We run threaded machine shafts that carry bearings and hubs, and our fitters need a stop that can be added or moved without stripping the shaft.
Please design a two-piece threaded shaft collar for this job.

1. Volume is 5,000 a year, in batches. The aim is 12 dollars each, complete and ready to fit.
2. It fits a 1-1/4-12 UNF-3A right-hand shaft thread, with a pitch diameter of 30.26 to 30.38 mm.
3. It must go on from the side with the other parts left on the shaft. It must come off again without damage to the shaft thread.
4. The fitter must be able to set it anywhere along the thread. Tightening must not shift it by more than 0.1 mm.
5. It takes a steady thrust of 20 kN in one direction from a flat hub face, 36 mm inside and 46 mm outside diameter. Its own face may run out by 0.08 mm at most, relative to the thread.
6. Once tight, it must resist 100 N m of turning on an oiled shaft.
7. It may take up 15 mm along the shaft, and everything on it must swing inside a 63 mm circle. It may weigh 150 g at most, because some shafts are overhung.
8. Pieces can be passed behind the shaft, but a tool can reach the collar from one side only. Fitters carry common inch hand tools.
9. The shaft turns at up to 2,500 rpm behind a guard, indoors, in oily air at 0 to 100 °C.

**Design reasoning**

**1. What has to be held**

There are two separate loads. The 20 kN thrust can go straight through the thread flanks. The 100 N m of turning must be held by friction, so it sets the clamping force. Tool access from one side and the 150 g limit shape the rest.

**2. How the halves are joined**

I use two screws, one on each side of the shaft, both entering from the same side.

- *A hinge and one screw.* The hinge would carry as much as a screw, about 15.1 kN (section 3). Even at the full 15 mm width, a 6 mm pin with half the width in each leaf gives 15,100 / (6 × 7.5) = 336 N/mm². That is above the roughly 300 N/mm² yield of cheap bar steel. A fixed screw seat may bed in once, but a hinge hole that stretches leaves play, which would let the two thread halves shift.
- *Two identical halves, each with one head and one tapped hole.* This balances better, but one screw faces the side that no tool can reach.

So one half is counterbored and the other is tapped. The price is some imbalance.

**3. Enough grip from small screws**

The screws are 1/4-28 UNF. At 19.2 N m and a nut factor of 0.2, each pulls 19.2 / (0.2 × 0.00635) = 15.1 kN.

The cautious case is contact only at the middle of each half, with friction of 0.1. Two halves at 30.2 kN each on 60° flanks give a flank force of 60.4 / (sin 30° + 0.1 cos 30°) = 103 kN. Slip torque is then 0.1 × 103 kN × 15.2 mm, about 155 N m.

A No. 10-32 screw at the same stress pulls only 8.3 kN, which gives about 85 N m. That is too little.

**4. A thread that wedges before the gap shuts**

- The bore's pitch diameter is 30.45 mm, the middle of class 3B. At the class limit of 30.53 mm, the play on the smallest shaft is 0.27 mm.
- The gap between the halves is 1.6 mm, so at least 1.3 mm stays open and the screw force goes into the shaft.
- The thread root is opened to 32.05 mm, which is 0.15 mm clear of the shaft's crests on each side. Each half closes by 0.135 mm at most, so the flanks touch and the crests do not.
- Centring the flanks moves the collar by at most half the axial play: 0.27 × tan 30° / 2 = 0.08 mm.
- A 45° lead-in to 33 mm at each end leaves 10.15 mm of thread at the pitch line. Half of that length is metal, so thrust shear is 20,000 / (92.5 × 10.15 / 2) = 43 N/mm².

**5. Fitting the screw heads beside the bore**

The screw axes are 21 mm from the shaft axis, in the middle of a 12.7 mm width. The seats are 6 mm from the middle of the gap.

- The counterbores are 10 mm, which leaves 0.24 mm round a 9.525 mm head. The wall to the thread root is 1.06 mm, and the roof under each face is 1.35 mm. A usual 11.1 mm counterbore would cut these to 0.55 and 0.8 mm.
- With the axes at 20 mm, the wall to the bore would be only 0.13 mm.
- With the seats at 8 mm, the bearing face under each head would overhang its seat at the rim by 0.8 mm. At 6 mm it overhangs by 0.26 mm.
- The clearance holes are 6.75 mm. Each is countersunk to 7.06 mm at the seat, because the fillet under the head reaches 6.95 mm.

The tapped holes run right through to the rim. The slanting exit leaves 9.2 mm of thread that is whole all round, and a 3/4 inch screw uses all of it.

**6. How much rim to carry**

The outside diameter is 52.4 mm. At 50 mm the countersunk screw hole would break through the rim at the seat. A 57 mm ring would enclose the heads, but it adds about 30 g and takes the collar to about 160 g. So the heads stand slightly proud and swing in a 56.6 mm circle.

The flat face reaches from 33 to 51.2 mm, so it spans the hub's 36 to 46 mm.

**7. Telling the working face from the back**

The width is exactly six thread pitches, and a thread groove meets the face on the parting plane. A half turned over is therefore half a pitch, 1.06 mm, out of step with its mate. A turned line at 39 mm diameter, 0.09 mm deep, marks the working face of both halves.

**8. Steel chosen by price**

The halves are free-cutting steel 11SMnPb30, blackened and oiled. Most of the cost is cutting time, so a fast-cutting steel serves the price aim. Black oxide adds almost no thickness to the threads, and oil is enough protection indoors.

Aluminium would save mass, but the pressure under each head is 15,100 / 31.5 = 480 N/mm², far above what common grades bear, while this steel is near its limit. A medium-carbon steel would carry the seats better but cuts more slowly.

At 5,000 a year in batches, bar stock wins. A forging would still need every working surface machined.

**9. Making**

1. Turn the back, rim and rough bore from bar, and part off 14.7 mm wide. This leaves 2 mm on the working face.
2. Mill and drill all the screw holes from one side in one clamping, so that they line up. Tap the far half.
3. Saw from the back to 0.5 mm past the finished working face. The remaining 1.5 mm web holds the ring together.
4. Clamp the ring in full-circle jaws, with keys in the saw cuts and a lug in one counterbore. Face off the web, then finish the face, line, bore and thread in that same chucking. This keeps the face true to the thread, and the keys and lug put the helix in the same place in every collar.
5. Tie the halves in pairs, then tumble, wash, blacken and oil them.

Bought: two socket head cap screws, 1/4-28 UNF × 3/4, ASME B18.3, alloy steel 42CrMo4, blackened. They take a common 3/16 inch key.

**10. Assembly**

1. Untie one pair and lay its tapped half down, marked face up.
2. Bring up its counterbored mate, marked face up.
3. Run a screw through each counterbore into the tapped half, and pack the collar loosely assembled.
4. On the shaft, snug the screws with equal gaps and turn the collar to its place. Tighten the screws alternately to 19.2 N m.

**11. Check against the brief**

1. *Volume and price:* the process suits 5,000 a year. The price is not costed, so the 12 dollars stay open until the parts and work are quoted; bar stock, free-cutting steel, one-sided drilling and standard screws serve it.
2. *Shaft thread:* met, 1-1/4-12 UNF-3B right hand.
3. *Side fitting:* met, the halves separate fully. Freedom from thread damage is to be tested over repeated fittings.
4. *Setting:* met, the collar turns to any position. The shift on tightening is 0.08 mm by geometry, to be tested.
5. *Thrust:* thread shear is 43 N/mm² and mean face pressure about 36 N/mm². The 1.35 mm roofs over the counterbores are the weak place, so 20 kN is to be tested. Run-out is to be tested.
6. *Turning:* about 155 N m estimated, to be tested.
7. *Room and mass:* met, at 12.7 mm wide (limit 15), 56.6 mm swing (limit 63) and 129 g (limit 150).
8. *Tools:* access and key size are met, both sockets face one side and take an inch key. Setting 19.2 N m also takes a torque wrench; the buyer must be asked whether the fitters carry one.
9. *Speed and surroundings:* steel and oiled black oxide suit the air and temperature. Running at 2,500 rpm is to be tested, because both heads face one way.

Three weak spots come from the small ring and the cheap steel. The seats will bed in at the first tightening, so the torque must be checked again. Beside each head only about 58 mm² of metal carries 15.1 kN, or 260 N/mm² before bending, which is close to yield. The third is the middle of each half. If it touched only there, as in section 3, bending would reach 15,100 × 21 / (12.7 × 10.2² / 6) = 1,440 N/mm², far past yield. In fact the half bends until the contact spreads, so the stress on the loosest thread fit must be worked out before release. If it passes yield, the halves need a stronger steel. Full screw torque also needs a test. By the same friction estimate, 100 N m needs only about 9.7 kN per screw, so the torque can come down if necessary.

design.py (build123d, millimetres) builds the pieces and their assembly, and ends with product, the parts list, where each made piece names the folder of its shop programs. Its other words: bodies: what moves as one, the first standing still; joints: a tree, each at 0 in the pose drawn; stops: copies that meet at the end of a range; couples: gears, screws, belts and cables; order: each copy with the way it comes from, and how far; show: about six seconds of the product at work; comes_out: pulls right out; part_of: the larger machine; yearly: how many are made in a year; spec: the ratings, loads, sizes and flows of such a product; turn: leaves its place by turning.

FILE: design.py
"""Two-piece threaded clamp collar, 1-1/4-12: one ring, sawn in two, and two cap screws."""

from functools import cache
from math import radians, sqrt, tan

from build123d import *


INCH = 25.4

# Ring
OUTSIDE_D = 52.4
WIDTH = INCH / 2
RIM_CHAMFER = 0.6
GAP = 1.6  # the saw cut, which stays open on the shaft
GROOVE_D = 39  # a fine turned line that marks the working face of both halves
GROOVE_RADIUS = 0.5
GROOVE_DEPTH = 0.09

# Bore: 1-1/4-12 UNF-3B, right hand (ASME B1.1)
BORE_MAJOR = 1.25 * INCH
BORE_PITCH_D = 30.45  # the middle of class 3B
BORE_ROOT = 32.05  # clear of the shaft's crests, so that the flanks wedge when the halves close
BORE_MINOR = 29.6
BORE_PITCH = INCH / 12
THREAD_ANGLE = 60
FLANK_SLOPE = tan(radians(THREAD_ANGLE / 2))
ROOT_FLAT = BORE_PITCH / 2 - (BORE_ROOT - BORE_PITCH_D) * FLANK_SLOPE
LEAD_IN_D = 33
LEAD_IN = (LEAD_IN_D - BORE_MINOR) / 2

# Socket head cap screw 1/4-28 UNF x 3/4 (ASME B18.3)
SCREW_D = INCH / 4
SCREW_PITCH = INCH / 28
SCREW_LENGTH = 0.75 * INCH
HEAD_D = 0.375 * INCH
HEAD_HEIGHT = INCH / 4
SOCKET_FLATS = 3 / 16 * INCH
SOCKET_DEPTH = 3.5
HEAD_ROUND = 0.8
NECK_FILLET = 0.3
TIP_CHAMFER = 0.6
KNURL_TEETH = 36
KNURL_DEPTH = 0.2
KNURL_START = 0.8  # a plain band next to the bearing face

SCREW_OFFSET = 21
SEAT = 6  # from the middle of the gap to the floor of a counterbore
COUNTERBORE_D = 10
CLEARANCE_D = 6.75
DRILL_POINT = 140  # the clearance drill's point chamfers the mouth of the tapped hole
SCREW_AXES = [(-SCREW_OFFSET, WIDTH / 2), (SCREW_OFFSET, WIDTH / 2)]
SEAT_RELIEF_D = 0.278 * INCH  # a countersink that clears the fillet under the head (ASME B18.3)
SEAT_RELIEF_ANGLE = 118
TAPPED_TO = sqrt((OUTSIDE_D / 2) ** 2 - SCREW_OFFSET**2)  # where a screw's axis leaves the rim

# Travel
TIGHTEN = -360 * GAP / SCREW_PITCH  # degrees, until the gap is shut; on a shaft the flanks grip long before
OPENING = BORE_MAJOR  # the shaft passes between the halves
UNSCREW = 360 * OPENING / SCREW_PITCH  # the tapped half comes off the screws after 13.5 turns, and is lifted the rest of the way
WITHDRAW = 2 * SCREW_LENGTH  # a screw is clear of both halves


def thread_turn():
    """One turn of the bore thread's groove."""
    inner, root = BORE_MINOR / 2 - 0.1, BORE_ROOT / 2
    mouth = ROOT_FLAT + 2 * (root - inner) * FLANK_SLOPE
    with BuildPart() as turn:
        with BuildLine() as path:
            Helix(BORE_PITCH, BORE_PITCH, root)
        with BuildSketch(Plane.XZ):
            Polygon((inner, -mouth / 2), (root, -ROOT_FLAT / 2), (root, ROOT_FLAT / 2), (inner, mouth / 2), align=None)
        sweep(path=path.line, is_frenet=True)
    return turn.part


@cache
def ring():
    """Both halves as one ring: one helix runs through the pair, and meets the split at the same place in every collar."""
    turn = thread_turn()
    with BuildPart() as part:
        Cylinder(OUTSIDE_D / 2, WIDTH, align=(Align.CENTER, Align.CENTER, Align.MIN))
        chamfer(part.edges().filter_by(GeomType.CIRCLE), RIM_CHAMFER)
        Hole(BORE_MINOR / 2)
        chamfer(part.edges().filter_by(GeomType.CIRCLE).group_by(SortBy.RADIUS)[0], LEAD_IN)
        with BuildSketch(Plane.XZ):
            with Locations((GROOVE_D / 2, WIDTH - GROOVE_DEPTH + GROOVE_RADIUS)):
                Circle(GROOVE_RADIUS)
        revolve(axis=Axis.Z, mode=Mode.SUBTRACT)
        for lead in range(-1, round(WIDTH / BORE_PITCH) + 1):
            add(Pos(Z=lead * BORE_PITCH) * turn, mode=Mode.SUBTRACT)
    return part.part


def make_tapped_half():
    with BuildPart() as half:
        add(ring())
        split(bisect_by=Plane.XZ.offset(-GAP / 2), keep=Keep.BOTTOM)
        with Locations(Plane.XZ.offset(-GAP / 2)), Locations(SCREW_AXES):  # 1/4-28 UNF-2B, right through to the rim
            CounterSinkHole(SCREW_D / 2, CLEARANCE_D / 2, counter_sink_angle=DRILL_POINT)
    return half.part


def make_counterbored_half():
    with BuildPart() as half:
        add(ring())
        split(bisect_by=Plane.XZ.offset(GAP / 2), keep=Keep.TOP)
        with Locations(Plane.XZ.offset(OUTSIDE_D / 2)), Locations(SCREW_AXES):
            CounterBoreHole(CLEARANCE_D / 2, COUNTERBORE_D / 2, OUTSIDE_D / 2 - SEAT)
        with Locations(Plane.XZ.offset(SEAT)), Locations(SCREW_AXES):
            CounterSinkHole(CLEARANCE_D / 2, SEAT_RELIEF_D / 2, counter_sink_angle=SEAT_RELIEF_ANGLE)
    return half.part


def make_screw():
    with BuildPart() as screw:
        Cylinder(HEAD_D / 2, HEAD_HEIGHT, align=(Align.CENTER, Align.CENTER, Align.MIN))
        Cylinder(SCREW_D / 2, SCREW_LENGTH, align=(Align.CENTER, Align.CENTER, Align.MAX))  # the rolled thread, drawn plain
        tip, under_head, top = screw.edges().filter_by(GeomType.CIRCLE).group_by(Axis.Z)
        chamfer(tip, TIP_CHAMFER)
        fillet(under_head.sort_by(SortBy.RADIUS)[0], NECK_FILLET)
        fillet(top, HEAD_ROUND)
        with BuildSketch(Plane.XY.offset(HEAD_HEIGHT)):
            RegularPolygon(SOCKET_FLATS / 2, 6, major_radius=False)
        extrude(amount=-SOCKET_DEPTH, mode=Mode.SUBTRACT)
        with BuildSketch(Plane.XY.offset(KNURL_START)):  # straight knurl
            with PolarLocations(HEAD_D / 2, KNURL_TEETH):
                RegularPolygon(KNURL_DEPTH, 4)
        extrude(amount=HEAD_HEIGHT, mode=Mode.SUBTRACT)
    return screw.part


if __name__ == "__main__":
    screw = make_screw()
    assembly = Compound(children=[
        Location() * make_tapped_half(),  # Tapped half-1
        Location() * make_counterbored_half(),  # Counterbored half-1
        *[Location((x, -SEAT, z), (90, 0, 0)) * screw for x, z in SCREW_AXES],  # Screw
    ])

STEEL = {"material": "free-cutting steel 11SMnPb30", "finish": "blackened steel"}
SCREW_THREAD = {"d": SCREW_D, "pitch": SCREW_PITCH}
SCREWS = {"left screw": "Screw-1", "right screw": "Screw-2"}

product = {
    "name": "Two-piece threaded shaft collar, 1-1/4-12",
    "yearly": 5000,
    "part_of": "threaded machine shaft",
    "pieces": {
        "Tapped half": {"folder": "tapped_half", **STEEL, "threads": [
            {"male": False, **SCREW_THREAD, "from": [x, GAP / 2, z], "to": [x, TAPPED_TO, z]} for x, z in SCREW_AXES]},
        "Counterbored half": {"folder": "counterbored_half", **STEEL},
        "Screw": {"bought": "socket head cap screw 1/4-28 UNF x 3/4, ASME B18.3, alloy steel", "finish": "blackened steel",
                  "material": "alloy steel 42CrMo4", "grams": 7,
                  "threads": [{"male": True, **SCREW_THREAD, "from": [0, 0, -2 * SCREW_PITCH], "to": [0, 0, -SCREW_LENGTH]}]},
    },
    "bodies": {"front half": ["Counterbored half-1"], "rear half": ["Tapped half-1"], **{name: [copy] for name, copy in SCREWS.items()}},
    "joints": [
        # Each screw turns on its seat, and pulls out of the counterbore once it has left its thread
        *[{"name": name, "type": "turn-slide", "on": "front half", "moves": name, "at": [x, -SEAT, z], "axis": [0, -1, 0],
           "range": {"turn": [TIGHTEN, UNSCREW], "slide": [0, WITHDRAW]}, "comes_out": True}
          for name, (x, z) in zip(SCREWS, SCREW_AXES)],
        # The rear half rides on the two screws
        {"name": "opening", "type": "slide", "on": "front half", "moves": "rear half", "at": [0, 0, WIDTH / 2], "axis": [0, 1, 0],
         "range": [-GAP, OPENING], "comes_out": True},
    ],
    # The threads draw the rear half shut. The screws are tightened by turns to keep the gaps equal; here they turn as one
    "couples": [
        {"follows": "opening", "drive": "left screw.turn", "ratio": SCREW_PITCH / 360, "between": ["Tapped half-1", "Screw-1"]},
        {"follows": "right screw.turn", "drive": "opening", "ratio": 360 / SCREW_PITCH, "between": ["Screw-2", "Tapped half-1"]},
    ],
    # This stop is met off the shaft. On it the flanks stop the halves within 0.4, and the gap stays open
    "stops": [{"joint": "opening", "at": -GAP, "between": ["Tapped half-1", "Counterbored half-1"]}],
    "order": [
        {"put": ["Tapped half-1"]},
        {"put": ["Counterbored half-1"], "from": [0, -1, 0], "travel": OPENING},
        {"put": ["Screw-1", "Screw-2"], "from": [0, -1, 0], "travel": WITHDRAW},
    ],
    "show": [
        {"move": {"left screw.turn": UNSCREW / 2}, "seconds": 1.5},
        {"move": {f"{name}.slide": WITHDRAW for name in SCREWS}, "seconds": 1},
        {"move": {f"{name}.slide": 0 for name in SCREWS}, "seconds": 1},
        {"move": {"left screw.turn": 0}, "seconds": 1.5},
        {"move": {"left screw.turn": TIGHTEN / 6}, "seconds": 1},  # takes up the play on a shaft
    ],
    "spec": {
        "size": [OUTSIDE_D, OUTSIDE_D, WIDTH],
        "grams": 129,
        "mates": [["Tapped half-1", "1-1/4-12 UNF"], ["Counterbored half-1", "1-1/4-12 UNF"]],
        # The 20 kN of thrust, shared by the halves, goes into the shaft's thread, which is not drawn
        "loads": [*[{"joint": name, "newton_metres": 19.2} for name in SCREWS],
                  *[{"on": half, "newtons": 10000, "way": [0, 0, -1]} for half in ("Tapped half-1", "Counterbored half-1")]],
    },
}
